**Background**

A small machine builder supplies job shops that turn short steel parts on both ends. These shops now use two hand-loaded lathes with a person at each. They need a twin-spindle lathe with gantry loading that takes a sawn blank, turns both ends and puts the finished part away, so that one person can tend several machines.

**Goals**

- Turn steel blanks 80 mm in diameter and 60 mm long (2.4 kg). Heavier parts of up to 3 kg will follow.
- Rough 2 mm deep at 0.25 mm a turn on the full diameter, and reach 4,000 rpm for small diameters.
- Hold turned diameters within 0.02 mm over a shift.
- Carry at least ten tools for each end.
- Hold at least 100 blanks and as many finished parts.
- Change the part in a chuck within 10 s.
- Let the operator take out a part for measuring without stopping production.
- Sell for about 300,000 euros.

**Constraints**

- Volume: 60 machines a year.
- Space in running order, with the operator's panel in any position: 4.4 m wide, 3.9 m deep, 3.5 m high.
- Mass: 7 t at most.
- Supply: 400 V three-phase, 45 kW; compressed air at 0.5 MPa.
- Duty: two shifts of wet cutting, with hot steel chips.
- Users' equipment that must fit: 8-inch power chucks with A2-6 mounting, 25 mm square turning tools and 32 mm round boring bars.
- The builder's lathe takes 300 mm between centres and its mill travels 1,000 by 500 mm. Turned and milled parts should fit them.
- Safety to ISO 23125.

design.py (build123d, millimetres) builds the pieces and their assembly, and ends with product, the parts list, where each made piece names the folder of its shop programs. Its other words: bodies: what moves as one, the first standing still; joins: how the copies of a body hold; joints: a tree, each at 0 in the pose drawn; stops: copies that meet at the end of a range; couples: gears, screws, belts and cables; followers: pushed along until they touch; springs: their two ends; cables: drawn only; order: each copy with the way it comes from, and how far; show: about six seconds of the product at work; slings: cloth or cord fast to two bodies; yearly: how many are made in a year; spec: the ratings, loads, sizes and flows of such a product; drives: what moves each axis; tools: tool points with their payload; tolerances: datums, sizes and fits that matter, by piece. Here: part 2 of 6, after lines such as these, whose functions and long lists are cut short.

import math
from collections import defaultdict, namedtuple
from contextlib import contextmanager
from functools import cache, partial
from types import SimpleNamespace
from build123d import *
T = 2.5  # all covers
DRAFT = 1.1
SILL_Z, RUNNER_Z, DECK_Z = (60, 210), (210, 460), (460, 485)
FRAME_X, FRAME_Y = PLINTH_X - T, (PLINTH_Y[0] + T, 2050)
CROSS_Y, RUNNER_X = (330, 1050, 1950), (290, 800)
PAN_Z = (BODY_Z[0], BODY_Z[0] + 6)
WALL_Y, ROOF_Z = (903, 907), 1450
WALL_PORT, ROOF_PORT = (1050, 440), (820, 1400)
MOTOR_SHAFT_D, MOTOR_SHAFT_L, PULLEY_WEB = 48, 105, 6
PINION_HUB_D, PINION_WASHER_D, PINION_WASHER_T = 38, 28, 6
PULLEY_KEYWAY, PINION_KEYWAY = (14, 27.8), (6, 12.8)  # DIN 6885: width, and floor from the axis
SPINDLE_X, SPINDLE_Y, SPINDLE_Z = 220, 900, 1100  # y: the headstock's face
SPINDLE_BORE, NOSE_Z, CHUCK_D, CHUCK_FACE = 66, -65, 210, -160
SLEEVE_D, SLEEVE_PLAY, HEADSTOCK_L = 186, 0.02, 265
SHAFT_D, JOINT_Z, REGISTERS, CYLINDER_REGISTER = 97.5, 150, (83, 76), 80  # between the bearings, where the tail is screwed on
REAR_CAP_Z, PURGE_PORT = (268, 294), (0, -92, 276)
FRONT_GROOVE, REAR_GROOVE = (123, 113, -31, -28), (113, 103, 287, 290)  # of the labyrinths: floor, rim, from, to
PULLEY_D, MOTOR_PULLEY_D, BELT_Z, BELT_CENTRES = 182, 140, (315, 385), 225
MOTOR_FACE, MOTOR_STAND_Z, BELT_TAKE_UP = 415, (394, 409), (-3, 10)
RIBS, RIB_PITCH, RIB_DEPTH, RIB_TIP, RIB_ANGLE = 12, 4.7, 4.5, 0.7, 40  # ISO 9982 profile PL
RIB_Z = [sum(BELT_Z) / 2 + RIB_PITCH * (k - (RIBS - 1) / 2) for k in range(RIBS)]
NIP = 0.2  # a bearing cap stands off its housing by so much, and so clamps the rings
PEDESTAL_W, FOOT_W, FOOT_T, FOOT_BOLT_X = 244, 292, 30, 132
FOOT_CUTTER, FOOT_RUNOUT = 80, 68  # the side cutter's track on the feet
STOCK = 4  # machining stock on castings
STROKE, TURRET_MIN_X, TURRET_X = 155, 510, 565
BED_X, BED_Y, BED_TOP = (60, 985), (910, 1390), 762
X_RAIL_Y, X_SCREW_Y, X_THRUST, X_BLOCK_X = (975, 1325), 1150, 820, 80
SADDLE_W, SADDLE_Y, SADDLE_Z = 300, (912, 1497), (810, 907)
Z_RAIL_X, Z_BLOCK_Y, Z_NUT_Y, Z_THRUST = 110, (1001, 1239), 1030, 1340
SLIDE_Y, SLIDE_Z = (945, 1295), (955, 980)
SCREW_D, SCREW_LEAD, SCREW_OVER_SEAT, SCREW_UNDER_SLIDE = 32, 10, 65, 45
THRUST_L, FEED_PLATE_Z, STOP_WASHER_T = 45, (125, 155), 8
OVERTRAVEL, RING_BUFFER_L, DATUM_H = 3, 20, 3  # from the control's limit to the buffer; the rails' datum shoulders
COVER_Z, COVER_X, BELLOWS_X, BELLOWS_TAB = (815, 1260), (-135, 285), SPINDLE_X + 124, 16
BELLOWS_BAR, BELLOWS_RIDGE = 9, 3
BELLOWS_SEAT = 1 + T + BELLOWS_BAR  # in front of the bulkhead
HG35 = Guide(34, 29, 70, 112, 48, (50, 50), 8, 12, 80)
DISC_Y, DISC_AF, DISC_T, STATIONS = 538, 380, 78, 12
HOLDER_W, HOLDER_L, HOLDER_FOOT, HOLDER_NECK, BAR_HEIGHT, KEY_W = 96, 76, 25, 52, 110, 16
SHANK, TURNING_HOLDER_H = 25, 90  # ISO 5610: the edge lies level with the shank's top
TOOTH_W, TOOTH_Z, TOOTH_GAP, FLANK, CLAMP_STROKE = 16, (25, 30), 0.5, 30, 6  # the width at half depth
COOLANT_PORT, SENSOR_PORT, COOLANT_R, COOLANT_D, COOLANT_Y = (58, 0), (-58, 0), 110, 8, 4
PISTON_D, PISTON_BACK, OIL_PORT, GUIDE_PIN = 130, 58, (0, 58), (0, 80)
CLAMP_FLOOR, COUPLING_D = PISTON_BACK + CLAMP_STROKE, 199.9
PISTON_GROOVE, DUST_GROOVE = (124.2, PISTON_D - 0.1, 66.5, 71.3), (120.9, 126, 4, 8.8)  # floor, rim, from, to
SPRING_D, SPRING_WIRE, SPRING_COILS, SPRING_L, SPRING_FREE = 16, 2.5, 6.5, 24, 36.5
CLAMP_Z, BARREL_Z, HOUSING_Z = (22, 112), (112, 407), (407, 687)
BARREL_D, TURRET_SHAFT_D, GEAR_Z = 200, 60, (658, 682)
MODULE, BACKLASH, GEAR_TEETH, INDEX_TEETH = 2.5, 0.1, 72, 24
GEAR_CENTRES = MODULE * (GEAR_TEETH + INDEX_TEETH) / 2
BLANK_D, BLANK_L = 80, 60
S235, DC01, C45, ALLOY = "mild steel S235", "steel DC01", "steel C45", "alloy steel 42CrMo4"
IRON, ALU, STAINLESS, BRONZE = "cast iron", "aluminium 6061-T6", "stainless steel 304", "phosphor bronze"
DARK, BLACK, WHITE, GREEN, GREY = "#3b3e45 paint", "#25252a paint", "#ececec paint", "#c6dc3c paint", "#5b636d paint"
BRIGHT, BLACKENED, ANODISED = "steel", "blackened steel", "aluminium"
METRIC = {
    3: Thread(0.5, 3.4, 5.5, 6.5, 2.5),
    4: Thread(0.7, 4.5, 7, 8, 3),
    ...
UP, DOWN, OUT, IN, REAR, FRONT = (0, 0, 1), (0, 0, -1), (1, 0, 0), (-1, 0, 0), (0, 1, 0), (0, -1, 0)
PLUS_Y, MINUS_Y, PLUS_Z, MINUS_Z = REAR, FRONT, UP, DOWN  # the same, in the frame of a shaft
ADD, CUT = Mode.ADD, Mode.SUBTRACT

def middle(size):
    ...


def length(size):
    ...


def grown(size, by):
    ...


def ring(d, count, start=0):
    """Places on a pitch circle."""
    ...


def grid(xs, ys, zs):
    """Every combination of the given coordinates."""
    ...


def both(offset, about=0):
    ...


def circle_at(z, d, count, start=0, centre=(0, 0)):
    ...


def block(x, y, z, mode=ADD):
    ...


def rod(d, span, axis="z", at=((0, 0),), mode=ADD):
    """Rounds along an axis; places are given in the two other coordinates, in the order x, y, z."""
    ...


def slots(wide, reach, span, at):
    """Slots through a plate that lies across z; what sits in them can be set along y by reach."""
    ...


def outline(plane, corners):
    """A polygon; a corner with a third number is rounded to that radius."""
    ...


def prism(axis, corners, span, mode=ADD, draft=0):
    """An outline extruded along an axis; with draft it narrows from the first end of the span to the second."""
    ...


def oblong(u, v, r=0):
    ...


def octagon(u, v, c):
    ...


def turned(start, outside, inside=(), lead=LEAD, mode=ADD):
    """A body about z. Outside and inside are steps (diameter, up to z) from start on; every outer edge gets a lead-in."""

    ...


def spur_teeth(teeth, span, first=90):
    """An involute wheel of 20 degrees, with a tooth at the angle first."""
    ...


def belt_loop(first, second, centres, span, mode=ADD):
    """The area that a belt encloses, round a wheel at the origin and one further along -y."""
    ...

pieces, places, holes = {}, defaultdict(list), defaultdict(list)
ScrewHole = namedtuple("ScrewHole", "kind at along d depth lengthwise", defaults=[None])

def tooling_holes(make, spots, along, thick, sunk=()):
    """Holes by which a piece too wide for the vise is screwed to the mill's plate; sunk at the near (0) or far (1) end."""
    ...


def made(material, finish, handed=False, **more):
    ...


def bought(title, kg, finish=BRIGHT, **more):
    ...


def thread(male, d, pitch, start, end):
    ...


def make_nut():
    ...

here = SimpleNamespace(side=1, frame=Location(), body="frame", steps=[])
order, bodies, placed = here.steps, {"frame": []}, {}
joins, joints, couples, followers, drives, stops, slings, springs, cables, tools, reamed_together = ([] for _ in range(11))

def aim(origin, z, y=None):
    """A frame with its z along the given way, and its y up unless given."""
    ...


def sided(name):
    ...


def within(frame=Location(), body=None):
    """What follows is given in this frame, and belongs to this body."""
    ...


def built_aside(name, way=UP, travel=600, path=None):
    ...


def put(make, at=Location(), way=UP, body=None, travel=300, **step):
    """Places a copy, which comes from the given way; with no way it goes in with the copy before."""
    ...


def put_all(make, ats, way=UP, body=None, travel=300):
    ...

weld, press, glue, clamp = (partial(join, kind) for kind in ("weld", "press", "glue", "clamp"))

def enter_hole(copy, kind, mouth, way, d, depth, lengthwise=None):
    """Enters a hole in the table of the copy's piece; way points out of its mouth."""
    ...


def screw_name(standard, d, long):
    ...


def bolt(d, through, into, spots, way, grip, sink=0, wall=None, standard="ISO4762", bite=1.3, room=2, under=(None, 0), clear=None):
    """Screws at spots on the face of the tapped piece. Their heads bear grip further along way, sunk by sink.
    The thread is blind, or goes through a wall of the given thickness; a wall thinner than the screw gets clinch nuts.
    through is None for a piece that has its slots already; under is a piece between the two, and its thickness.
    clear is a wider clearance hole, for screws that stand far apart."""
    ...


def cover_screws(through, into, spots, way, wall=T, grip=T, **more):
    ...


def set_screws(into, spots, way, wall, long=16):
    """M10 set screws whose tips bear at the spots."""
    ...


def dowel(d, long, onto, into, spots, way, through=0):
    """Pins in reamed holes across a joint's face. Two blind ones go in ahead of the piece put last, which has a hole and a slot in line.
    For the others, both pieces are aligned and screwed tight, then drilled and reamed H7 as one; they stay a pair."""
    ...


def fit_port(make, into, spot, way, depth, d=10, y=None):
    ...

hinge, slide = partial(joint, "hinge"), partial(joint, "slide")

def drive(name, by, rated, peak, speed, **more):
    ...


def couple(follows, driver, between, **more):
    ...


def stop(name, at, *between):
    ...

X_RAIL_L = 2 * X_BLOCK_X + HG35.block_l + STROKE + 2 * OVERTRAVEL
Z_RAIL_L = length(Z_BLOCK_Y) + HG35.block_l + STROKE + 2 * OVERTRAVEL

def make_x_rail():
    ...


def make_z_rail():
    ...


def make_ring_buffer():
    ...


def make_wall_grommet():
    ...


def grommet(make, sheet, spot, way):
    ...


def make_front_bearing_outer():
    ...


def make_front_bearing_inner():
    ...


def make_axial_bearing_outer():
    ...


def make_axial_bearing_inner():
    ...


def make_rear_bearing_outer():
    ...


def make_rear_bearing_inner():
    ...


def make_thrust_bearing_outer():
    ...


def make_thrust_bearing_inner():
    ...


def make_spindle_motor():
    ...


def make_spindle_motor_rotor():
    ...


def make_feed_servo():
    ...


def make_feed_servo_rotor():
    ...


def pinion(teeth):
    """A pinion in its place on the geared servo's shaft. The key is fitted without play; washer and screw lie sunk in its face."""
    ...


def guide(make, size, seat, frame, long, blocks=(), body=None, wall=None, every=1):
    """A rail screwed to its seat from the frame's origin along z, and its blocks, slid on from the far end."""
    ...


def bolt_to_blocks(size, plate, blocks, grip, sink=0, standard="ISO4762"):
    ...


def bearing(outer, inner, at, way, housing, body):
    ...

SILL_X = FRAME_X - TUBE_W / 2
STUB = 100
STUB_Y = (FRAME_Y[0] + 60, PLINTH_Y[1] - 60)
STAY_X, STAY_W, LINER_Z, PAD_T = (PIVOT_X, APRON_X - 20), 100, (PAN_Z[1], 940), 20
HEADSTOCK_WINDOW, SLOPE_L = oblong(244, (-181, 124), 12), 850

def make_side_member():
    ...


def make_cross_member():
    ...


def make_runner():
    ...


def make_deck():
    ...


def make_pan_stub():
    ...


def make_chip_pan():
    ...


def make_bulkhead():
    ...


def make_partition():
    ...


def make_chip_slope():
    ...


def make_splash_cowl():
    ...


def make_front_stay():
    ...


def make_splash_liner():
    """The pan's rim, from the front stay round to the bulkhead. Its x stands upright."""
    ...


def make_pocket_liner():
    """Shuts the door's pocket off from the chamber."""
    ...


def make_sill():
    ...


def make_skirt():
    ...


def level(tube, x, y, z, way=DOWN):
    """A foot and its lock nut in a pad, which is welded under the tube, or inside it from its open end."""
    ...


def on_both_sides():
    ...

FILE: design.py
def foundation():
    """One weldment, MIG welded and painted before anything is mounted on it."""
    base = SimpleNamespace(side={}, deck={}, stubs={}, stays={}, liner={}, runners={}, slope={})
    crosses = put_all(make_cross_member, [Pos(0, y, middle(SILL_Z)) for y in CROSS_Y])
    for s in on_both_sides():
        base.side[s] = put(make_side_member, Pos(SILL_X, middle(FRAME_Y), middle(SILL_Z)), OUT)
        weld(base.side[s], *crosses)
        base.runners[s] = put_all(make_runner, [Pos(x, BED_Y[0], middle(RUNNER_Z)) for x in RUNNER_X])
        for runner in base.runners[s]:
            weld(runner, *crosses[1:])
        base.deck[s] = put(make_deck)
        weld(base.deck[s], *base.runners[s])
        base.stubs[s] = put_all(make_pan_stub, [Pos(FRAME_X - STUB / 2, y, SILL_Z[1]) for y in STUB_Y])
        weld(base.side[s], *base.stubs[s])
    base.pan, base.wall, base.partition = put(make_chip_pan), put(make_bulkhead), put(make_partition)
    weld(base.pan, *base.stubs[1], *base.stubs[-1], base.wall, base.partition)
    weld(base.partition, base.wall)
    for s in (1, -1):
        turn = Rot(0, 0, 90 - 90 * s)
        base.slope[s] = put(make_chip_slope, Pos(160 * s, WALL_Y[0] - SLOPE_L / 2, PAN_Z[1]) * turn)
        weld(base.slope[s], base.pan, base.wall)
        weld(put(make_splash_cowl, Pos(4.2 * s, WALL_Y[0] - 60, SPINDLE_Z + 200) * turn), base.wall)
    for s in on_both_sides():
        base.stays[s] = put_all(make_front_stay, [Pos(x, T + 20, PAN_Z[1]) for x in STAY_X])
        base.liner[s] = put(make_splash_liner, aim((0, 0, middle(LINER_Z)), OUT, REAR))
        weld(base.pan, *base.stays[s])
        weld(base.liner[s], base.pan, base.wall, base.stays[s][1])
        weld(put(make_pocket_liner), base.slope[s], base.liner[s])
    base.sill = put(make_sill)
    weld(base.sill, *base.stays[1], *base.stays[-1])
    weld(put(make_skirt, way=FRONT), base.pan, base.stays[1][1], base.stays[-1][1])
    for s in on_both_sides():
        for y in (150, *CROSS_Y[1:]):
            level(base.side[s], SILL_X, y, SILL_Z[0])
    for cross, y in zip(crosses, CROSS_Y):
        level(cross, 0, y - 60, SILL_Z[0])
    grommet(make_wall_grommet, base.wall, (WALL_PORT[0], WALL_Y[1], WALL_PORT[1]), REAR)
    base.crosses = crosses
    return base


# ---------------------------------------------------------------- bed and slides

BED_SEAT = SADDLE_Z[0] - SCREW_UNDER_SLIDE - SCREW_OVER_SEAT
SADDLE_SEAT = SLIDE_Z[0] - SCREW_UNDER_SLIDE - SCREW_OVER_SEAT
BED_FOOT_Z = DECK_Z[1] + 30
BED_SEAT_PAD = (X_THRUST - 5, X_THRUST + FEED_PLATE_Z[1]), both(88, X_SCREW_Y)
SADDLE_SEAT_PADS = [(120, (SADDLE_Y[0] + 4, 965)), (162, (Z_THRUST - 5, SADDLE_Y[1] - 2))]
BED_DATUM, SADDLE_DATUM = X_RAIL_Y[1] + HG35.rail_w / 2, Z_RAIL_X + HG35.rail_w / 2
NUT_ENDS, NUT_START = (-55, 39), TURRET_MIN_X - X_THRUST  # from the thrust block, alike on X and Z
NUT_WAY = grown((NUT_START + NUT_ENDS[0], NUT_START + STROKE + NUT_ENDS[1]), OVERTRAVEL)
SCREW_END, STOP_TUBE_END = grown(NUT_WAY, RING_BUFFER_L)
BALL_SCREW = "ground ball screw 32 x 10, class 3, with preloaded nut"


def bed_outside():
    """With a trough for the screw. Parted at its underside."""
    low = DECK_Z[1] - STOCK
    with BuildPart() as bed:
        prism("z", oblong(BED_X, BED_Y, 20), (low, BED_FOOT_Z), draft=DRAFT)
        prism("z", oblong(grown(BED_X, -3), grown(BED_Y, -32), 16), (BED_FOOT_Z, BED_TOP + DATUM_H + STOCK), draft=DRAFT)
        prism("z", oblong((390, BED_X[1] + 40), both(150, X_SCREW_Y), 20), (BED_TOP + DATUM_H + STOCK, BED_SEAT - 5), CUT, 2)
        prism("z", oblong(*BED_SEAT_PAD, 8), (BED_SEAT - 5, BED_SEAT + STOCK), draft=DRAFT)
    return bed.part


def bed_core():
    """Three pockets on one print; they leave two cross ribs."""
    low = DECK_Z[1] - STOCK
    with BuildPart() as core:
        prism("z", oblong((85, 960), grown(BED_Y, -50), 30), (low, low - 40), draft=5)
        for x, top in (((95, 360), BED_TOP - 42), ((390, 660), BED_SEAT - 38), ((685, 950), BED_SEAT - 38)):
            prism("z", oblong(x, grown(BED_Y, -60), 30), (low, top), draft=2)
        fillet(core.edges().filter_by_position(Axis.Z, BED_SEAT - 39, BED_TOP), 10)
    return core.part


@made(IRON, GREY, handed=True)
def make_bed():
    outside, core = bed_outside(), bed_core()
    with BuildPart() as bed:  # within the mill's travel of 1000 x 500
        add(outside)
        add(core, mode=CUT)
        block(grown(BED_X, 5), grown(BED_Y, 5), (DECK_Z[1] - STOCK, DECK_Z[1]), CUT)
        block(BED_X, BED_Y, (BED_TOP + DATUM_H, BED_TOP + 20), CUT)
        block(BED_X, (BED_Y[0], BED_DATUM), (BED_TOP, BED_TOP + 20), CUT)  # the rear rail lies against this shoulder
        block(*BED_SEAT_PAD, (BED_SEAT, BED_SEAT + STOCK), CUT)
    return bed.part


def saddle_casting():
    deck = SADDLE_SEAT - 5
    with BuildPart() as saddle:
        prism("z", oblong(SADDLE_W, SADDLE_Y, 12), (SADDLE_Z[0] - STOCK, deck), draft=DRAFT)
        for side in (1, -1):
            rib = side * (Z_RAIL_X - 22), side * (SADDLE_DATUM + 11)
            prism("z", oblong(rib, grown(SADDLE_Y, -2), 8), (deck, SADDLE_Z[1] + DATUM_H + STOCK), draft=DRAFT)
        for pad in SADDLE_SEAT_PADS:
            prism("z", oblong(*pad, 12), (deck, SADDLE_SEAT + STOCK), draft=DRAFT)
    return saddle.part


@made(IRON, GREY)
def make_saddle():
    casting = saddle_casting()
    with BuildPart() as saddle:
        add(casting)
        for z in ((SADDLE_Z[0] - STOCK, SADDLE_Z[0]), (SADDLE_Z[1] + DATUM_H, SADDLE_Z[1] + 20)):
            block(SADDLE_W + 10, grown(SADDLE_Y, 5), z, CUT)
        block(2 * SADDLE_DATUM, SADDLE_Y, (SADDLE_Z[1], SADDLE_Z[1] + 20), CUT)  # the rails lie against these shoulders
        for pad in SADDLE_SEAT_PADS:
            block(*pad, (SADDLE_SEAT, SADDLE_SEAT + STOCK), CUT)
    return saddle.part


@made(S235, BLACKENED)
def make_turret_slide():
    with BuildPart() as plate:
        block(FOOT_W + 6, SLIDE_Y, SLIDE_Z)
    return plate.part


@made(S235, BLACKENED)
def make_thrust_block():
    with BuildPart() as housing:
        block(130, (-SCREW_OVER_SEAT, 42), (0, THRUST_L - NIP))
        rod(54, (0, THRUST_L), mode=CUT)
        rod(62, (THRUST_L - 30, THRUST_L), mode=CUT)
    return housing.part


@made(S235, BLACKENED)
def make_thrust_cap():
    with BuildPart() as cap:
        prism("z", oblong(78, 78, 8), (0, 8))
        rod(54, (0, 8), mode=CUT)
    return cap.part


@made(S235, BLACKENED)
def make_stop_tube():
    """Carries the ball nut's buffer, and leads its blow into the thrust block."""
    with BuildPart() as tube:
        turned(STOP_TUBE_END, [(62, 0), (54.08, 10)], [(42, 10)])
    return tube.part


@made(S235, BLACKENED)
def make_stop_washer():
    with BuildPart() as washer:
        rod(50, (-STOP_WASHER_T, 0))
    return washer.part


@made(S235, BLACKENED)
def make_feed_motor_plate():
    with BuildPart() as plate:
        block(160, (-SCREW_OVER_SEAT, 63), FEED_PLATE_Z)
        rod(70, FEED_PLATE_Z, mode=CUT)
        rod(110.2, (FEED_PLATE_Z[1] - 7, FEED_PLATE_Z[1]), mode=CUT)  # pilot of the 130 servo flange
    return plate.part


@made(S235, BLACKENED)
def make_nut_bracket():
    with BuildPart() as bracket:
        block(96, (-40, SCREW_UNDER_SLIDE), 50)
        rod(50.05, 50, mode=CUT)
    return bracket.part


@bought(BALL_SCREW, 2.8, threads=[thread(True, 25, 1.5, THRUST_L, 63)])
def make_feed_screw():
    with BuildPart() as screw:
        turned(SCREW_END, [(SCREW_D, THRUST_L - 30), (25, 63), (20, 92)])
    return screw.part


@bought(BALL_SCREW, 1.1)
def make_feed_nut():
    with BuildPart() as nut:
        turned(NUT_ENDS[0], [(50, 25), (80, NUT_ENDS[1])], [(SCREW_D + 0.06, NUT_ENDS[1])])
    return nut.part


@bought("precision locknut M25 x 1.5", 0.06, BLACKENED, threads=[thread(False, 25, 1.5, 0, 16)])
def make_feed_locknut():
    with BuildPart() as nut:
        turned(0, [(34, 9)], [(25, 9)])
        prism("z", ring(41.5, 6), (9, 16))
        rod(25, (0, 16), mode=CUT)
    return nut.part


@bought("disc coupling 56 x 58 with clamp hubs, bores 20 and 24, 40 Nm", 0.4, ANODISED)
def make_feed_coupling():
    with BuildPart() as coupling:
        turned(66, [(56, 90), (44, 100), (56, 124)], [(20, 94), (24, 124)])
    return coupling.part


@made(STAINLESS, "stainless steel", handed=True)
def make_way_cover():
    y = WALL_Y[0] - 1
    with BuildPart() as cover:
        prism("y", oblong(COVER_X, COVER_Z, 3), (y - T, y))
        rod(BARREL_D + 3, (y - T, y), "y", [(0, SPINDLE_Z)], CUT)
    return cover.part


@made(STAINLESS, "stainless steel")
def make_way_cover_foot():
    with BuildPart() as foot:
        block(120, (WALL_Y[0] - 1, 960), (SADDLE_SEAT, SADDLE_SEAT + T))
    return foot.part


@made(STAINLESS, "stainless steel")
def make_bellows_bar():
    with BuildPart() as bar:
        block(length(COVER_Z), (-BELLOWS_BAR, 0), (0, BELLOWS_TAB))
        block(length(COVER_Z), (0, 3), (BELLOWS_TAB - BELLOWS_RIDGE, BELLOWS_TAB))  # the heel of the clamping strip bears here
    return bar.part


@bought("flanged rod wiper 200, NBR lip in a steel case", 0.3, "black plastic")
def make_barrel_wiper():
    with BuildPart() as wiper:
        turned(0, [(236, 4), (208, 10)], [(BARREL_D + 0.1, 10)])
    return wiper.part


@bought("folded way bellows, 445 high, in aramid fabric for hot chips", 0.4, "#9a9ca0 fabric", material="fabric")
def make_way_bellows():
    wide, high = TURRET_X + COVER_X[0] - BELLOWS_X, length(COVER_Z)
    first, last = BELLOWS_TAB + 1, wide - 2
    folds = [(y, first + (last - first) * k / 6) for k, y in enumerate((1, 35, 1, 35, 1, 35, BELLOWS_SEAT + 1))]
    with BuildPart() as bellows:
        prism("x", folds + [(y + 3, z) for y, z in folds[::-1]], high)
        block(high, (0, 3), (0, first + 0.5))
        block(high, (BELLOWS_SEAT, BELLOWS_SEAT + 3), (last - 0.5, wide + BELLOWS_TAB - BELLOWS_RIDGE))
    return bellows.part


@made(STAINLESS, "stainless steel")
def make_bellows_strip():
    with BuildPart() as strip:
        prism("z", oblong(BELLOWS_TAB, length(COVER_Z), 2), (0, T))
    return strip.part


tooling_holes(make_bed, grid((440, 900), both(120, X_SCREW_Y), BED_SEAT - 5), DOWN, 33)
tooling_holes(make_saddle, grid(both(70), (1070, 1250), SADDLE_Z[0]), UP, SADDLE_SEAT - 5 - SADDLE_Z[0], sunk=[0])
tooling_holes(make_turret_slide, grid(0, grown(SLIDE_Y, -30), SLIDE_Z[0]), UP, length(SLIDE_Z))


def feed_drive(name, seat, nut_at):
    """Thrust block, ball screw, coupling and servo, along z from the thrust block's inner face. Gives the nut's bracket."""
    screw_body, on = f"{name} screw", placed[seat].body
    with within(body=on):
        with built_aside(f"{name} screw set", PLUS_Y):
            housing = put(make_thrust_block)
            inner = bearing(make_thrust_bearing_outer, make_thrust_bearing_inner, Pos(0, 0, THRUST_L - 30), PLUS_Z, housing, screw_body)
            bolt(6, put(make_thrust_cap, Pos(0, 0, THRUST_L)), housing, grid(both(30), both(30), THRUST_L - NIP), PLUS_Z, 8 + NIP)
            tube, near = put(make_stop_tube, way=MINUS_Z), put(make_ring_buffer, Pos(0, 0, NUT_WAY[1]), MINUS_Z)
            press(tube, housing)
            glue(near, tube)
            screw, nut = put(make_feed_screw, way=MINUS_Z, body=screw_body), put(make_feed_nut, Pos(0, 0, nut_at), None, name)
            press(inner, screw)
            put(make_feed_locknut, Pos(0, 0, THRUST_L), body=screw_body)
            coupling = put(make_feed_coupling, body=screw_body)
            bracket = put(make_nut_bracket, Pos(0, 0, nut_at), MINUS_Z, name)
            bolt(8, nut, bracket, circle_at(nut_at + 25, 65, 4, 45), PLUS_Z, 14)
            far, washer = (put(make, Pos(0, 0, SCREW_END), MINUS_Z, screw_body) for make in (make_ring_buffer, make_stop_washer))
            glue(far, washer)
            bolt(12, washer, screw, [(0, 0, SCREW_END)], MINUS_Z, STOP_WASHER_T, bite=1.8)
        dowel(8, 20, housing, seat, grid(both(22), -SCREW_OVER_SEAT, THRUST_L / 2), PLUS_Y)
        bolt(12, housing, seat, grid(both(46), -SCREW_OVER_SEAT, THRUST_L / 2), PLUS_Y, 94, 13)
        plate = put(make_feed_motor_plate, way=PLUS_Y)
        dowel(8, 20, plate, seat, grid(both(22), -SCREW_OVER_SEAT, middle(FEED_PLATE_Z) - 3), PLUS_Y)
        bolt(12, plate, seat, grid(both(68), -SCREW_OVER_SEAT, middle(FEED_PLATE_Z)), PLUS_Y, 94, 34)
        motor = put(make_feed_servo, Pos(0, 0, FEED_PLATE_Z[1])), put(make_feed_servo_rotor, Pos(0, 0, FEED_PLATE_Z[1]), None, screw_body)
        bolt(8, motor[0], plate, circle_at(FEED_PLATE_Z[1], 145, 4, 45), PLUS_Z, 14)
    clamp(coupling, screw, motor[1])
    hinge(screw_body, on, (0, 0, THRUST_L - 15), PLUS_Z)
    couple(screw_body, name, (screw, nut), ratio=-here.side * 360 / SCREW_LEAD, unit=True)
    drive(name, motor, 6200, 15000, 500)  # 11 and 27 Nm on a lead of 10, at 90 %
    for bumper, face, end in zip((far, near), NUT_WAY, NUT_ENDS):
        stop(name, face - end - nut_at, nut, bumper)
    return bracket


def slides(base):
    bed = put(make_bed)
    bolt(16, base.deck[here.side], bed, grid((130, 470, 630, 950), grown(BED_Y, -17), DECK_Z[1]), DOWN, length(DECK_Z), wall=BED_FOOT_Z - DECK_Z[1])
    start = TURRET_MIN_X - OVERTRAVEL - X_BLOCK_X - HG35.block_l / 2
    low, high = TURRET_MIN_X - TURRET_X, TURRET_MIN_X + STROKE - TURRET_X
    along = both(X_BLOCK_X, TURRET_X - start)
    blocks = [b for y in X_RAIL_Y for b in guide(make_x_rail, HG35, bed, aim((start, y, BED_TOP), OUT), X_RAIL_L, along, "slide X")]
    slide("slide X", "frame", (TURRET_X, X_SCREW_Y, BED_TOP), OUT, grown((low, high), OVERTRAVEL))
    with within(aim((X_THRUST, X_SCREW_Y, BED_SEAT + SCREW_OVER_SEAT), OUT)):
        bracket = feed_drive("slide X", bed, TURRET_X - X_THRUST)
    with within(Pos(TURRET_X, 0, 0), "slide X"):
        saddle = put(make_saddle)
        for runner, (x, y) in zip(blocks, [(x, y) for y in X_RAIL_Y for x in (-1, 1)]):
            bolt(8, saddle, runner, grid(x * (X_BLOCK_X - 25), both(25, y), SADDLE_Z[0]), UP, 20, 15, bite=1)
            bolt(8, saddle, runner, grid(x * (X_BLOCK_X + 25), both(25, y), SADDLE_Z[0]), UP, 60, 37, bite=1)
        bolt(10, saddle, bracket, grid(both(13), both(38, X_SCREW_Y), SADDLE_Z[0]), UP, 19, 11, bite=1)
        start = SLIDE_Y[0] - OVERTRAVEL
        along = [y - start for y in Z_BLOCK_Y]
        blocks = [b for x in both(Z_RAIL_X) for b in guide(make_z_rail, HG35, saddle, aim((x, start, SADDLE_Z[1]), REAR), Z_RAIL_L, along, "slide Z")]
        slide("slide Z", "slide X", (0, middle(SLIDE_Y), SADDLE_Z[1]), REAR, grown((0, STROKE), OVERTRAVEL), after={sided("slide X"): high})
        with built_aside("way cover", FRONT, 300):
            cover, foot = put(make_way_cover), put(make_way_cover_foot, way=REAR)
            bar = put(make_bellows_bar, aim((COVER_X[0], WALL_Y[0] - BELLOWS_SEAT, middle(COVER_Z)), OUT, FRONT), FRONT)
            weld(cover, foot, bar)
        cover_screws(foot, saddle, grid((-40, 0, 40), 932, SADDLE_SEAT), UP, None)
        with within(aim((0, Z_THRUST, SADDLE_SEAT + SCREW_OVER_SEAT), REAR)):
            bracket = feed_drive("slide Z", saddle, Z_NUT_Y - Z_THRUST)
        plate = put(make_turret_slide, body="slide Z")
        bolt_to_blocks(HG35, plate, blocks, 15, 10)
        bolt(10, plate, bracket, grid(both(38), both(13, Z_NUT_Y), SLIDE_Z[0]), UP, 14, 11, bite=1)
    bellows = put(make_way_bellows, aim((BELLOWS_X, WALL_Y[0], middle(COVER_Z)), OUT, FRONT), FRONT)
    for sheet, x, y, wall in ((base.wall, BELLOWS_X, WALL_Y[0], length(WALL_Y)), (bar, TURRET_X + COVER_X[0], WALL_Y[0] - BELLOWS_SEAT, BELLOWS_BAR)):
        with within(aim((x + BELLOWS_TAB / 2, y, middle(COVER_Z)), FRONT), placed[sheet].body):
            spots = grid(0, (-205, -70, 70, 205), 0)
            cover_screws(put(make_bellows_strip, Pos(0, 0, 3)), sheet, spots, PLUS_Z, wall, T, under=(bellows, 3))
    slings.append([bellows, "frame", sided("slide X")])
    return bed, plate, cover


# ---------------------------------------------------------------- spindle, along z from the headstock's face

HEADSTOCK_LOW, HOUSING_LOW = BED_TOP - SPINDLE_Z, SLIDE_Z[1] - SPINDLE_Z
HEADSTOCK_HIGH, HOUSING_HIGH = 124, 180
MOTOR_BOLTS = circle_at(0, 215, 4, 45, (0, -BELT_CENTRES))
JAW_STROKE = (-1, 2.7)  # 7.4 on the diameter, from where the jaws meet the blank
CHUCK = "hollow three-jaw power chuck, 8 inch, A2-6, worked by its hydraulic cylinder"
HEADSTOCK_FACE = octagon(236, (-178, 120), 18)
LOCKNUT_RELIEF, JOINT_RELIEF, SOCKET_RELIEF, TAIL_RELIEF = (96.5, 100, 68, 74), (76.5, 80, 168, 173), (81, 78, 192, 198), (81.5, 85, 384, 390)
CYLINDER = "hollow rotary hydraulic chuck cylinder with draw tube and check valves"


def pedestal(long, low, high, front=-STOCK):
    """The outside of a headstock or turret housing as cast, parted across the middle of its bore."""
    for end in (front, long + STOCK):
        prism("z", oblong(PEDESTAL_W, (low + 10, high), 20), (long / 2, end), draft=DRAFT)
        prism("z", oblong(FOOT_W, (low - STOCK - 1, low + FOOT_T + STOCK + 1), 4), (long / 2, end), draft=DRAFT)


def top_core(long, high):
    """Forms the top without draft, so that the casting lies flat on it while its sole is milled."""
    with BuildPart() as core:
        block(FOOT_W, (high - 3, high + 40), grown((0, long), 40))
    return core.part


def machine_pedestal(long, low):
    """Both ends, the sole and the tops of the feet."""
    for z in ((-10, 0), (long, long + 10)):
        block(400, 800, z, CUT)
    block(400, (low - 10, low), (0, long), CUT)
    for side in (1, -1):
        track = oblong((side * (PEDESTAL_W / 2 + 1), side * 220), grown((0, long), FOOT_CUTTER / 2 - FOOT_RUNOUT), FOOT_CUTTER / 2)
        prism("y", track, (low + FOOT_T, low + FOOT_T + 10), CUT)


def headstock_outside():
    with BuildPart() as casting:
        pedestal(HEADSTOCK_L, HEADSTOCK_LOW, HEADSTOCK_HIGH, 10)
        prism("z", HEADSTOCK_FACE, (10, -STOCK), draft=DRAFT)  # the face that shows in the chamber
        for end, floor in ((10, 115), (HEADSTOCK_L + STOCK, 150)):
            prism("z", oblong(180, (-300, -195 if end == 10 else -135), 20), (end, floor), CUT, 2)
    return casting.part


def headstock_core(prints=0):
    with BuildPart() as core:
        rod(SLEEVE_D - 2 * STOCK, grown((0, HEADSTOCK_L), STOCK + prints))
        prism("z", oblong(198, (-105, 99), 40), (55, HEADSTOCK_L - 55))
        prism("z", oblong(190, (-168, -60), 20), (55, 122))
    return core.part


@made(IRON, "#b9bbbd paint")
def make_headstock():
    outside, cores = headstock_outside(), [headstock_core(), top_core(HEADSTOCK_L, HEADSTOCK_HIGH)]
    with BuildPart() as housing:
        add(outside)
        add(cores, mode=CUT)
        machine_pedestal(HEADSTOCK_L, HEADSTOCK_LOW)
        rod(SLEEVE_D, (0, HEADSTOCK_L), mode=CUT)  # both lands are ground in one holding
    return housing.part


@bought("bead of oil-proof polyurethane sealant", 0.03, "#8b8f94 rubber", material="rubber")
def make_headstock_seal():
    with BuildPart() as bead:
        prism("z", HEADSTOCK_WINDOW, tuple(y - SPINDLE_Y for y in WALL_Y))
        prism("z", HEADSTOCK_FACE, (10, -STOCK), CUT, DRAFT)
    return bead.part


@made(C45, BRIGHT)
def make_spindle_sleeve():
    with BuildPart() as sleeve:
        turned(-25, [(238, 0), (SLEEVE_D - SLEEVE_PLAY, 268)], [(150, 63), (134, 231), (139.98, 268)])
    return sleeve.part


def groove(floor, rim, start, end):
    """Cut from outside if its floor is smaller than its rim, else from inside."""
    outer, inner = (rim + 1, floor) if floor < rim else (floor, rim - 1)
    turned(start, [(outer, end)], [(inner, end)], 0, CUT)


@made(C45, BRIGHT)
def make_labyrinth_cap():
    """Laps over the spindle's slinger with 0.5 of air; what still gets in is caught by the groove and drains out below."""
    with BuildPart() as cap:
        turned(-38, [(190, -25 - NIP), (149.9, -22)], [(151, -33.5), (113, -25), (136, -22)])
        groove(*FRONT_GROOVE)
    return cap.part


@made(C45, BRIGHT)
def make_rear_cap():
    """Takes the sealing air, which leaves through the labyrinths at both ends."""
    start, end = REAR_CAP_Z
    with BuildPart() as cap:
        turned(start, [(-2 * PURGE_PORT[1], end)], [(128, 283), (103, end)])
        groove(*REAR_GROOVE)
    return cap.part


def nose_taper(long, mode):
    """The short taper of ISO 702-1 nose A2-6."""
    root, bore = 106.375 / 2, SPINDLE_BORE / 2
    tip = root - long * math.tan(math.radians(7.125))
    revolve(outline(Plane.XZ, [(bore, NOSE_Z + 2), (bore, NOSE_Z - long), (tip, NOSE_Z - long), (root, NOSE_Z)]), Axis.Z, mode=mode)


@made(ALLOY, BRIGHT, threads=[thread(True, 100, 2, 74, 98), thread(True, 80, 2, 173, 196)])
def make_spindle():
    """The tail is screwed to it against a shoulder, on a ground register each side of the thread, and cross-pinned for good."""
    near, far = (d - 0.01 for d in REGISTERS)
    with BuildPart() as shaft:  # the tail is a second length, as the lathe takes only 300
        steps = [(170, -39), (150, -34), (112, -22), (100.02, 70), (100, 98), (SHAFT_D, JOINT_Z), (near, 168), (80, 196), (far, 217)]
        turned(NOSE_Z, steps, [(SPINDLE_BORE, 217)])
        groove(*LOCKNUT_RELIEF)
        groove(*JOINT_RELIEF)
        nose_taper(14, ADD)
    return shaft.part


@made(C45, BRIGHT)
def make_bearing_spacer():
    with BuildPart() as spacer:
        turned(63, [(112, 75)], [(100.1, 75)])
    return spacer.part


@bought("precision locknut M100 x 2 with locking pins", 0.8, BLACKENED, threads=[thread(False, 100, 2, 75, 97)])
def make_bearing_locknut():
    with BuildPart() as nut:
        turned(75, [(130, 97)], [(100, 97)])
        rod(7, (89, 97), at=ring(116, 4), mode=CUT)  # for the pin spanner
    return nut.part


@made(ALLOY, BRIGHT, threads=[thread(True, 85, 2, 390, 425), thread(False, 80, 2, 173, 192)])
def make_spindle_tail():
    with BuildPart() as tail:
        steps = [(SHAFT_D, 231), (90.02, 384), (85, 425), (CYLINDER_REGISTER - 0.02, 440)]
        turned(JOINT_Z, steps, [(REGISTERS[0], 173), (80, 198), (REGISTERS[1], 219), (SPINDLE_BORE, 440)])
        groove(*SOCKET_RELIEF)
        groove(*TAIL_RELIEF)
    return tail.part


@bought("spindle encoder ring, 512 teeth, bore 90", 1.0)
def make_encoder_ring():
    with BuildPart() as wheel:
        turned(268, [(102, 296), (130, 308), (102, BELT_Z[0])], [(89.96, BELT_Z[0])])
    return wheel.part


@bought("spindle encoder read head, 5 V", 0.1, "black plastic")
def make_encoder_head():
    with BuildPart() as head:
        block(50, (98, 116), (HEADSTOCK_L, HEADSTOCK_L + 8))
        block(22, (98, 116), (HEADSTOCK_L + 8, 311))
        block(22, (65.5, 116), (REAR_CAP_Z[1] + 1, 311))
    return head.part


def rib_grooves(d):
    mouth = RIB_TIP / 2 + RIB_DEPTH * math.tan(math.radians(RIB_ANGLE / 2))
    for z in RIB_Z:
        vee = [(d / 2, z - mouth), (d / 2 - RIB_DEPTH, z - RIB_TIP / 2), (d / 2 - RIB_DEPTH, z + RIB_TIP / 2), (d / 2, z + mouth)]
        revolve(outline(Plane.XZ, vee), Axis.Z, mode=CUT)


@made(C45, BLACKENED)
def make_spindle_pulley():
    with BuildPart() as pulley:
        turned(BELT_Z[0], [(PULLEY_D, BELT_Z[1])], [(89.93, BELT_Z[1])])
        rib_grooves(PULLEY_D)
    return pulley.part

@made(C45, BLACKENED)
def make_motor_pulley():
    """Slides onto the keyed shaft until its web meets the shaft's end, where a screw clamps it. It is balanced with its key."""
    seat = MOTOR_FACE - MOTOR_SHAFT_L
    start = seat - PULLEY_WEB
    with BuildPart() as pulley:
        turned(start, [(80, BELT_Z[0]), (MOTOR_PULLEY_D, BELT_Z[1])], [(32, seat), (MOTOR_SHAFT_D, BELT_Z[1])])
        rib_grooves(MOTOR_PULLEY_D)
        block(PULLEY_KEYWAY[0], (0, PULLEY_KEYWAY[1]), (start, BELT_Z[1]), CUT)  # DIN 6885 keyway
    return pulley.part


@bought("ribbed belt 12 PL 954", 0.4, "black rubber", material="rubber")
def make_spindle_belt():
    with BuildPart() as belt:
        belt_loop(PULLEY_D + 10, MOTOR_PULLEY_D + 10, BELT_CENTRES, grown(BELT_Z, -7))
        belt_loop(PULLEY_D, MOTOR_PULLEY_D, BELT_CENTRES, BELT_Z, CUT)
    return belt.part


@bought("precision locknut M85 x 2", 0.7, BLACKENED, threads=[thread(False, 85, 2, 385, 405)])
def make_spindle_locknut():
    with BuildPart() as nut:
        turned(385, [(115, 405)], [(85, 405)])
        rod(9, (385, 405), at=ring(115, 4), mode=CUT)
    return nut.part


@bought(CYLINDER, 14, threads=[thread(False, 85, 2, 407, 425), thread(True, 60, 2, -81, -108)])
def make_chuck_cylinder():
    with BuildPart() as cylinder:
        turned(407, [(120, 445), (170, 510), (90, 590), (100, 600)], [(85, 427), (CYLINDER_REGISTER, 440), (52, 600)])
        turned(-108, [(60, 445)], [(52, 445)])  # draw tube, screwed into the chuck's draw nut
    return cylinder.part


@bought(CYLINDER, 4, ANODISED)
def make_rotary_union():
    with BuildPart() as union:
        rod(140, (512, 589.9))
        block(60, (-100, -60), (525, 575))  # drain and ports
        rod(90.1, (512, 590), mode=CUT)
    return union.part


@made(S235, GREY)
def make_union_stay():
    with BuildPart() as stay:
        block(50, (-106, -100), (MOTOR_STAND_Z[0], 570))
        block(180, (-106, -100), grown(MOTOR_STAND_Z, 4))
    return stay.part


@made(S235, GREY)
def make_motor_stand():
    with BuildPart() as plate:
        prism("z", oblong(220, (HEADSTOCK_LOW, -106)), MOTOR_STAND_Z)
        slots(MOTOR_PULLEY_D + 4, BELT_TAKE_UP, MOTOR_STAND_Z, [(0, -BELT_CENTRES)])
        slots(METRIC[12].clear, BELT_TAKE_UP, MOTOR_STAND_Z, MOTOR_BOLTS)
    return plate.part


@bought("heavy washer DIN 7349, 13 x 30 x 6", 0.027, "zinc steel")
def make_motor_washer():
    with BuildPart() as washer:
        turned(MOTOR_STAND_Z[1], [(30, MOTOR_FACE)], [(13, MOTOR_FACE)], 0)
    return washer.part


@made(S235, GREY)
def make_motor_stand_foot():
    with BuildPart() as plate:
        block(220, (HEADSTOCK_LOW, HEADSTOCK_LOW + 20), (280, MOTOR_STAND_Z[0]))
    return plate.part


def t_slot(play):
    half = [(14 + play, CHUCK_FACE - 1), (14 + play, CHUCK_FACE + 12 - play), (21 + play, CHUCK_FACE + 12 - play), (21 + play, CHUCK_FACE + 26 + play)]
    return half + [(-x, z) for x, z in half[::-1]]


@bought(CHUCK, 20, threads=[thread(False, 60, 2, -81, -112)])
def make_chuck():
    with BuildPart() as slot:
        prism("y", t_slot(0.03), (32 + JAW_STROKE[0], 98 + JAW_STROKE[1]))
    with BuildPart() as chuck:
        turned(CHUCK_FACE, [(CHUCK_D, NOSE_Z)], [(52, -112), (60, NOSE_Z - 16), (96, NOSE_Z)], 1.5)
        nose_taper(16, CUT)
        with PolarLocations(0, 3):
            add(slot.part, mode=CUT)
    return chuck.part


@bought(CHUCK, 1.0)
def make_chuck_jaw():
    with BuildPart() as jaw:
        prism("y", t_slot(0), (32, 98))
        block(35, (30, 104), (CHUCK_FACE - 20, CHUCK_FACE - 0.5))
        block(35, (BLANK_D / 2, 104), (CHUCK_FACE - 40, CHUCK_FACE - 20))
        rod(19, (CHUCK_FACE - 40, CHUCK_FACE - 34), at=[(0, 60), (0, 85)], mode=CUT)
    return jaw.part


@bought("sawn steel blank 80 x 60", 2.4, prop=True)
def make_blank():
    with BuildPart() as blank:
        rod(BLANK_D, (0, BLANK_L))
    return blank.part


tooling_holes(make_headstock, grid(both(60), (-275, -220), 115), PLUS_Z, 35)
tooling_holes(make_headstock, grid(both(FOOT_BOLT_X), HEADSTOCK_LOW, (22, HEADSTOCK_L - 18)), PLUS_Y, FOOT_T + STOCK, sunk=[0])
tooling_holes(make_spindle_sleeve, circle_at(-25, 212, 2), PLUS_Z, 25)
tooling_holes(make_rear_cap, circle_at(REAR_CAP_Z[0], 164, 2, 30), PLUS_Z, length(REAR_CAP_Z))
tooling_holes(make_labyrinth_cap, circle_at(-38, 172, 2, 30), PLUS_Z, 13 - NIP)


def spindle(bed, bulkhead):
    with within(aim((SPINDLE_X, SPINDLE_Y, SPINDLE_Z), REAR)):
        housing = put(make_headstock, travel=60)
        bolt(10, housing, bed, grid(both(FOOT_BOLT_X), HEADSTOCK_LOW, (66, 133, 200)), PLUS_Y, FOOT_T, bite=1.5)
        dowel(10, 45, housing, bed, grid(both(FOOT_BOLT_X), HEADSTOCK_LOW, 100), PLUS_Y, FOOT_T)
        glue(put(make_headstock_seal, in_place="poured"), housing, bulkhead)
        with built_aside("spindle cartridge", MINUS_Z):
            sleeve = put(make_spindle_sleeve)
            axial = bearing(make_axial_bearing_outer, make_axial_bearing_inner, Pos(0, 0, 15), MINUS_Z, sleeve, "spindle")
            front = bearing(make_front_bearing_outer, make_front_bearing_inner, Pos(0, 0, -22), MINUS_Z, sleeve, "spindle")
            cap = put(make_labyrinth_cap, way=MINUS_Z)
            bolt(6, cap, sleeve, circle_at(-25, 172, 6), MINUS_Z, 6, 7)
            enter_hole(cap, "passage", (0, -95, middle(FRONT_GROOVE[2:])), MINUS_Y, 4, 35)  # drain
            with built_aside("spindle shaft", MINUS_Z), within(body="spindle"):
                shaft, tail = put(make_spindle), put(make_spindle_tail)
                for way in (PLUS_Y, MINUS_Y):
                    dowel(6, 12, tail, shaft, [(0, way[1] * REGISTERS[0] / 2, JOINT_Z + 10)], way, (SHAFT_D - REGISTERS[0]) / 2)
            put(make_bearing_spacer, body="spindle", travel=400)
            put(make_bearing_locknut, body="spindle", travel=400)  # sets the preload
            rear = bearing(make_rear_bearing_outer, make_rear_bearing_inner, Pos(0, 0, 231), PLUS_Z, sleeve, "spindle")
            press(shaft, front, axial)
            rear_cap = put(make_rear_cap)
            bolt(6, rear_cap, sleeve, circle_at(REAR_CAP_Z[0], 164, 6), PLUS_Z, length(REAR_CAP_Z) - 7, 7)
            press(tail, rear, put(make_encoder_ring, body="spindle"), put(make_spindle_pulley, body="spindle"))
            put(make_spindle_locknut, body="spindle")
        bolt(12, sleeve, housing, circle_at(0, 212, 6, 30), MINUS_Z, 12, 13, bite=1.5, room=150)
        fit_port(make_hose_fitting, rear_cap, PURGE_PORT, MINUS_Y, 29)
        bolt(5, put(make_encoder_head, way=PLUS_Y), housing, grid(both(18), 107, HEADSTOCK_L), PLUS_Z, 8)
        with built_aside("spindle drive", path=[(0, DATUM_H + 1, 0), (0, 0, 300)]):
            stand, foot = put(make_motor_stand), put(make_motor_stand_foot, way=MINUS_Z)
            weld(stand, foot)
            put_all(make_motor_washer, [Pos(*spot) for spot in MOTOR_BOLTS])
            at = Pos(0, -BELT_CENTRES, MOTOR_FACE)
            motor = put(make_spindle_motor, at), put(make_spindle_motor_rotor, at, None, "spindle motor")
            heads = [(x, y, MOTOR_FACE + 18) for x, y, _ in MOTOR_BOLTS]
            for head in heads:
                enter_hole(motor[0], "clear", head, PLUS_Z, METRIC[12].clear, 18)
            put_all(screw_name("ISO4762", 12, 50), [Pos(*head) for head in heads], travel=52)
            put_all(make_nut, [aim((x, y, MOTOR_STAND_Z[0]), MINUS_Z) for x, y, _ in heads], MINUS_Z)
            pulley = put(make_motor_pulley, Pos(0, -BELT_CENTRES, 0), MINUS_Z, "spindle motor")
            with within(at):
                put(make_stop_washer, Pos(0, 0, -MOTOR_SHAFT_L - PULLEY_WEB), MINUS_Z, "spindle motor")
                bolt(12, None, motor[1], [(0, 0, -MOTOR_SHAFT_L)], MINUS_Z, PULLEY_WEB + STOP_WASHER_T)  # tightened to 30 Nm
        bolt(10, foot, bed, grid(both(100), HEADSTOCK_LOW, (298, 365)), PLUS_Y, 20, bite=1.5)
        belt = put(make_spindle_belt, in_place="wound")  # looped on with the motor raised in its slots, and tensioned by lowering it
        with built_aside("chuck cylinder", PLUS_Z):
            cylinder = put(make_chuck_cylinder, body="spindle"), put(make_rotary_union, way=None)
            stay = put(make_union_stay, way=MINUS_Y)
            bolt(6, stay, cylinder[1], grid(both(15), -100, 550), MINUS_Y, 6)
        for way in (OUT, IN):
            set_screws(cylinder[0], [(way[0] * (CYLINDER_REGISTER - 0.02) / 2, 0, 433)], way, 20)
        bolt(6, stay, stand, grid(both(75), -106, middle(MOTOR_STAND_Z)), PLUS_Y, 6)
        chuck = put(make_chuck, way=MINUS_Z, body="spindle")
        jaws = [put(make_chuck_jaw, Rot(0, 0, 120 * k), None, f"chuck jaw {k + 1}") for k in range(3)]
        bolt(12, chuck, shaft, circle_at(NOSE_Z, 133.4, 6), MINUS_Z, 82, 13)
        put(make_blank, Pos(0, 0, CHUCK_FACE - 20 - BLANK_L), MINUS_Z, "work", 30)
        hinge("spindle", "frame", (0, 0, 0), PLUS_Z)
        for k, jaw in enumerate(jaws):
            with within(Rot(0, 0, 120 * k)):
                slide(f"chuck jaw {k + 1}", "spindle", (0, 65, CHUCK_FACE + 15), PLUS_Y, JAW_STROKE)
                drive(f"chuck jaw {k + 1}", (chuck, jaw), 28000, 28000, 10)  # one wedge on the draw tube moves all three
        opened = {sided(f"chuck jaw {k}"): JAW_STROKE[1] for k in (1, 2, 3)}
        slide("work", "spindle", (0, 0, CHUCK_FACE - 30), MINUS_Z, (0, 30), comes_out=True, after=opened)
        hinge("spindle motor", "frame", (0, -BELT_CENTRES, MOTOR_FACE), PLUS_Z)
        couple("spindle motor", "spindle", (pulley, f"Spindle pulley-{len(places['Spindle pulley'])}"), belt=belt)
        drive("spindle", motor, 62, 124, 27000)


# ---------------------------------------------------------------- turret, along z from the disc's rear face

HOUSING_L = length(HOUSING_Z)
GEAR_ROOM, HOUSING_PORT_Z = HOUSING_L - 35, [middle(HOUSING_Z) + z for z in (-20, 15, 50)]
RING_FRONT, WASHER_Z, PISTON_FACE = 0.5, (12, 14), TOOTH_Z[1] + TOOTH_GAP
SHOE_D, SEAL_GAP = 14, 2  # the coolant's O-rings are squeezed from 2.5 to this gap
BORING_STATIONS, TURNING_STATIONS = (0, 2, 4, 6, 8, 10), (1, 5, 7, 11)


def turret_housing_outside():
    with BuildPart() as casting:
        pedestal(HOUSING_L, HOUSING_LOW, HOUSING_HIGH)
    return casting.part


def turret_housing_core(prints=0):
    with BuildPart() as core:
        prism("z", oblong(190, (-90, 152), 30), (35, HOUSING_L - 60))
        fillet(core.edges().filter_by(Plane.XY), 8)
        rod(80, grown((0, HOUSING_L), STOCK + prints))
    return core.part


@made(IRON, GREY)
def make_turret_housing():
    outside, cores = turret_housing_outside(), [turret_housing_core(), top_core(HOUSING_L, HOUSING_HIGH)]
    with BuildPart() as housing:
        add(outside)
        add(cores, mode=CUT)
        machine_pedestal(HOUSING_L, HOUSING_LOW)
        rod(194, (GEAR_ROOM, HOUSING_L), mode=CUT)
        rod(76, (GEAR_ROOM, HOUSING_L), at=[(0, GEAR_CENTRES)], mode=CUT)
        rod(94.98, (GEAR_ROOM - 18, GEAR_ROOM), mode=CUT)
    return housing.part


@made(S235, GREY)
def make_gear_cover():
    with BuildPart() as cover:
        prism("z", oblong(236, (-116, 176), 18), (0, 20))
        rod(80.4, (0, 20), at=[(0, GEAR_CENTRES)], mode=CUT)
    return cover.part


@made(C45, BRIGHT)
def make_turret_barrel():
    with BuildPart() as barrel:
        turned(BARREL_Z[0], [(BARREL_D, BARREL_Z[1] - 20), (236, BARREL_Z[1])], [(140, BARREL_Z[1])])
    return barrel.part


@made(C45, BRIGHT, handed=True)
def make_clamp_cylinder():
    bores = [(200, CLAMP_FLOOR), (PISTON_D, 82), (72, 90), (TURRET_SHAFT_D + 0.3, 97), (86, 99), (94.98, 117)]
    with BuildPart() as cylinder:
        turned(CLAMP_Z[0], [(250, CLAMP_Z[1]), (139.9, 117)], bores)
        rod(10, (CLAMP_FLOOR, CLAMP_FLOOR + 18), at=[GUIDE_PIN], mode=CUT)
    return cylinder.part


@bought("ISO2338 10x35", 0.022)
def make_guide_pin():
    with BuildPart() as pin:
        turned(0, [(10, 35)], lead=1)
    return pin.part


def tooth_width(z):
    return TOOTH_W + 2 * (z - middle(TOOTH_Z)) * math.tan(math.radians(FLANK))


def coupling_teeth(radii, z, mode):
    half = [(tooth_width(level) / 2, level) for level in z]
    for k in range(STATIONS):
        plane = Plane.YZ.rotated((0, 0, 360 * k / STATIONS)).offset(radii[0])
        extrude(outline(plane, half + [(-y, level) for y, level in half[::-1]]), length(radii), mode=mode)


@made(ALLOY, BRIGHT)
def make_clamp_piston():
    """Oil on its hub wedges its teeth into both rings; only the flanks bear, so no play is left. Springs draw them out.
    A cut of 1,008 Nm pushes it back with 15 kN, against 32 kN of clamp."""
    with BuildPart() as piston:
        turned(PISTON_FACE, [(COUPLING_D, PISTON_BACK), (PISTON_D - 0.1, 75)], [(TURRET_SHAFT_D + 0.3, 67), (72, 75)])
        groove(*PISTON_GROOVE)
        coupling_teeth((62, 97), (TOOTH_Z[0] + TOOTH_GAP, PISTON_FACE), ADD)
        turned(TOOTH_Z[0], [(200, PISTON_FACE)], [(193.9, PISTON_FACE)], 0, CUT)
    return piston.part


def o_ring(bore, cord):
    with BuildPart() as seal:
        Torus((bore + cord) / 2, cord / 2)
    return seal.part


@bought("O-ring 123 x 3.5, NBR", 0.005, "black rubber", material="rubber NBR")
def make_piston_seal():
    return o_ring(123.6, 3.5)


@bought("O-ring 120 x 3.5, NBR", 0.005, "black rubber", material="rubber NBR")
def make_dust_seal():
    return o_ring(120.4, 3.5)


@bought("O-ring 9 x 2.5, NBR", 0.001, "black rubber", material="rubber NBR")
def make_coolant_seal():
    return o_ring(9, 2.5)


@bought("bronze bush ISO 4379, 8 x 14 x 20", 0.018, "bronze")
def make_coolant_shoe():
    """Its O-ring and the coolant behind it press it on the disc, where it meets the passage of the tool that cuts."""
    end = CLAMP_Z[0] - SEAL_GAP
    with BuildPart() as shoe:
        turned(0, [(SHOE_D, end)], [(COOLANT_D, end)], 0.3)
    return shoe.part


@bought("rod seal 60 x 72 x 8, NBR, 100 bar", 0.012, "black rubber", material="rubber NBR")
def make_rod_seal():
    with BuildPart() as seal:
        turned(0, [(73.2, 8)], [(TURRET_SHAFT_D - 1.2, 8)])
    return seal.part


@made("spring steel", BRIGHT)
def make_return_spring():
    """It works at every index, so it is shot-peened and preset; its ends are closed and ground."""
    with BuildPart() as spring:
        turned(0, [(SPRING_D, SPRING_L)], [(SPRING_D - 2 * SPRING_WIRE, SPRING_L)], 0)
    return spring.part


def port_fitting(bore):
    with BuildPart() as fitting:
        turned(-10, [(10, 0), (13, 10), (16, 30)], lead=0.5)
        prism("z", ring(16.2, 6), (0, 8))
        rod(bore, (-10, 30), mode=CUT)
    return fitting.part


@bought("hose fitting M10 x 1 with face seal", 0.04, "zinc steel", threads=[thread(True, 10, 1, 0, -10)])
def make_hose_fitting():
    return port_fitting(6)


@bought("hydraulic hose fitting M10 x 1 with face seal and hose-burst valve", 0.05, "zinc steel", threads=[thread(True, 10, 1, 0, -10)])
def make_burst_valve():
    return port_fitting(5)


@bought("taper screw plug DIN 906 M10 x 1", 0.004, "zinc steel", threads=[thread(True, 10, 1, -1, -9)])
def make_port_plug():
    with BuildPart() as plug:
        turned(-9, [(10, -1)], lead=0.5)
        prism("z", ring(5.8, 6), (-5, -1), CUT)
    return plug.part


@bought("ball coolant nozzle M10 x 1 with spout", 0.015, "brass", threads=[thread(True, 10, 1, 0, -8)])
def make_tool_nozzle():
    with BuildPart() as nozzle:
        turned(-8, [(10, 0)], lead=0.5)
        prism("z", ring(13.9, 6), (0, 7))
        with Locations(Pos(0, 0, 4) * Rot(-45, 0, 0)):
            Cylinder(3, 16, align=(Align.CENTER, Align.CENTER, Align.MIN))
            Cylinder(2, 16, align=(Align.CENTER, Align.CENTER, Align.MIN), mode=CUT)
        rod(5, (-8, 5), mode=CUT)
    return nozzle.part


@bought("analogue inductive sensor M12 x 1, range 8, proof to 100 bar, 24 V", 0.06, "stainless steel", threads=[thread(True, 12, 1, 0, -10)])
def make_clamp_sensor():
    with BuildPart() as sensor:
        turned(-35, [(10.5, -10), (12, 30)], lead=0.5)
        prism("z", ring(19.6, 6), (0, 6))
    return sensor.part


@made(ALLOY, BRIGHT)
def make_fixed_ring():
    """Its lip backs the turning ring's collar, so the clamp's force closes here and spares the bearings."""
    with BuildPart() as coupling:
        turned(RING_FRONT, [(250, CLAMP_Z[0]), (COUPLING_D, TOOTH_Z[1])], [(127, WASHER_Z[0]), (151, TOOTH_Z[1])])
        coupling_teeth((70, 102), TOOTH_Z, CUT)
    return coupling.part


@made(ALLOY, BRIGHT)
def make_turning_ring():
    with BuildPart() as coupling:
        turned(0, [(126, WASHER_Z[1]), (150, TOOTH_Z[1])], [(TURRET_SHAFT_D + 0.1, 22), (120, TOOTH_Z[1])])
        groove(*DUST_GROOVE)
        coupling_teeth((50, 90), TOOTH_Z, CUT)
    return coupling.part


@made(BRONZE, "bronze")
def make_thrust_washer():
    with BuildPart() as washer:  # ground so that the teeth of both rings lie level
        turned(WASHER_Z[0], [(150, WASHER_Z[1])], [(127, WASHER_Z[1])], 0)
    return washer.part


@made("hardened shaft steel", BRIGHT)
def make_turret_shaft():
    with BuildPart() as shaft:
        rod(TURRET_SHAFT_D, (-8, GEAR_Z[0] - 2))
    return shaft.part


@made(ALLOY, BRIGHT)
def make_turret_gear():
    with BuildPart() as gear:
        spur_teeth(GEAR_TEETH, GEAR_Z, first=0)
        rod(68, (GEAR_Z[0] - 6, GEAR_Z[0]))
        rod(TURRET_SHAFT_D + 0.05, (GEAR_Z[0] - 6, GEAR_Z[0] - 2), mode=CUT)
    return gear.part


@made(ALLOY, BRIGHT)
def make_turret_pinion():
    return pinion(INDEX_TEETH)


@made(ALLOY, BLACKENED)
def make_pinion_washer():
    with BuildPart() as washer:
        turned(-PINION_WASHER_T, [(PINION_WASHER_D, 0)], lead=0.5)
    return washer.part


@made(C45, BRIGHT)
def make_turret_disc():
    with BuildPart() as disc:
        prism("z", ring(DISC_AF / math.cos(math.pi / STATIONS), STATIONS, 180 / STATIONS), (-DISC_T, 0))
        rod(220, (-DISC_T, -45), mode=CUT)
        rod(TURRET_SHAFT_D + 0.05, (-8, 0), mode=CUT)
        with Locations((0, 0, -DISC_T / 2)), PolarLocations(DISC_AF / 2, STATIONS):
            Box(10, KEY_W, DISC_T, mode=CUT)
    return disc.part


@made(STAINLESS, "stainless steel")
def make_disc_cover():
    with BuildPart() as cover:
        rod(345, (-DISC_T - T, -DISC_T))
    return cover.part


@made(C45, BRIGHT)
def make_boring_holder():
    """Foot, neck and rib stand on z = 0, with the tongue below."""
    w, n, high = HOLDER_W / 2, HOLDER_NECK / 2, BAR_HEIGHT + 36
    with BuildPart() as holder:
        half = [(w, 0), (w, HOLDER_FOOT), (n, HOLDER_FOOT, 4.5), (n, high - 5), (n - 5, high)]
        prism("y", half + [(-c[0], *c[1:]) for c in half[::-1]], HOLDER_L)
        half = [(w, 0), (w, 50), (n, high - 25, 12), (n, high - 10)]
        prism("y", half + [(-c[0], *c[1:]) for c in half[::-1]], 28)
        block(KEY_W - 0.05, HOLDER_L, (-4, 0))
        rod(32.02, HOLDER_L, "y", [(0, BAR_HEIGHT)], CUT)
    return holder.part


SHANK_SLOT = (-SHANK, 1)  # the seat lies a shank's height under the centre line


@made(C45, BLACKENED)
def make_turning_holder():
    w, n, high = HOLDER_W / 2, HOLDER_NECK / 2, TURNING_HOLDER_H
    with BuildPart() as holder:
        prism("y", [(-w, 0), (w, 0), (w, HOLDER_FOOT), (n, HOLDER_FOOT), (n, high), (-w, high)], HOLDER_L)
        block(KEY_W - 0.05, HOLDER_L, (-4, 0))
        block(SHANK_SLOT, (HOLDER_L / 2 - SHANK, HOLDER_L / 2), (-4, high), CUT)
    return holder.part


@bought("boring bar S32 with carbide insert", 0.7, BLACKENED)
def make_boring_bar():
    with BuildPart() as bar:
        turned(-62, [(32, 45), (22, 92)], lead=2)
        prism("y", [(-11, 92), (0, 80), (11, 92), (0, 99)], (-4, 0))
    return bar.part


@bought("turning tool ISO 5610, 25 x 25, with carbide insert", 0.55, BLACKENED)
def make_turning_tool():
    with BuildPart() as tool:  # its edge lies on x = 0
        prism("x", [(0, 8), (SHANK, 8), (SHANK, 105), (30, 132), (8, 124), (0, 105)], (-SHANK, 0))
        prism("x", [(32, 135), (20, 132), (18, 120), (30, 123)], (-5, 0))
    return tool.part


tooling_holes(make_turret_housing, grid(both(80), (-72, 120), 0), PLUS_Z, 35, sunk=[0])
tooling_holes(make_turret_housing, grid(both(80), (-72, 120), HOUSING_L), MINUS_Z, 60, sunk=[0])
tooling_holes(make_turret_housing, grid(both(FOOT_BOLT_X), HOUSING_LOW, (18, HOUSING_L - 18)), PLUS_Y, FOOT_T + STOCK, sunk=[0])
tooling_holes(make_clamp_cylinder, circle_at(CLAMP_FLOOR, 170, 2, 45), PLUS_Z, CLAMP_Z[1] - CLAMP_FLOOR)
holes["Clamp piston"].append(ScrewHole("recess", (*GUIDE_PIN, PISTON_BACK), MINUS_Z, 10.2, 21))  # for the guide pin
tooling_holes(make_fixed_ring, circle_at(RING_FRONT, 230, 2, 15), PLUS_Z, CLAMP_Z[0] - RING_FRONT)
tooling_holes(make_turret_gear, circle_at(GEAR_Z[0], 130, 2), PLUS_Z, length(GEAR_Z))
tooling_holes(make_turret_disc, circle_at(-DISC_T, 280, 4, 45), PLUS_Z, DISC_T, sunk=[0, 1])
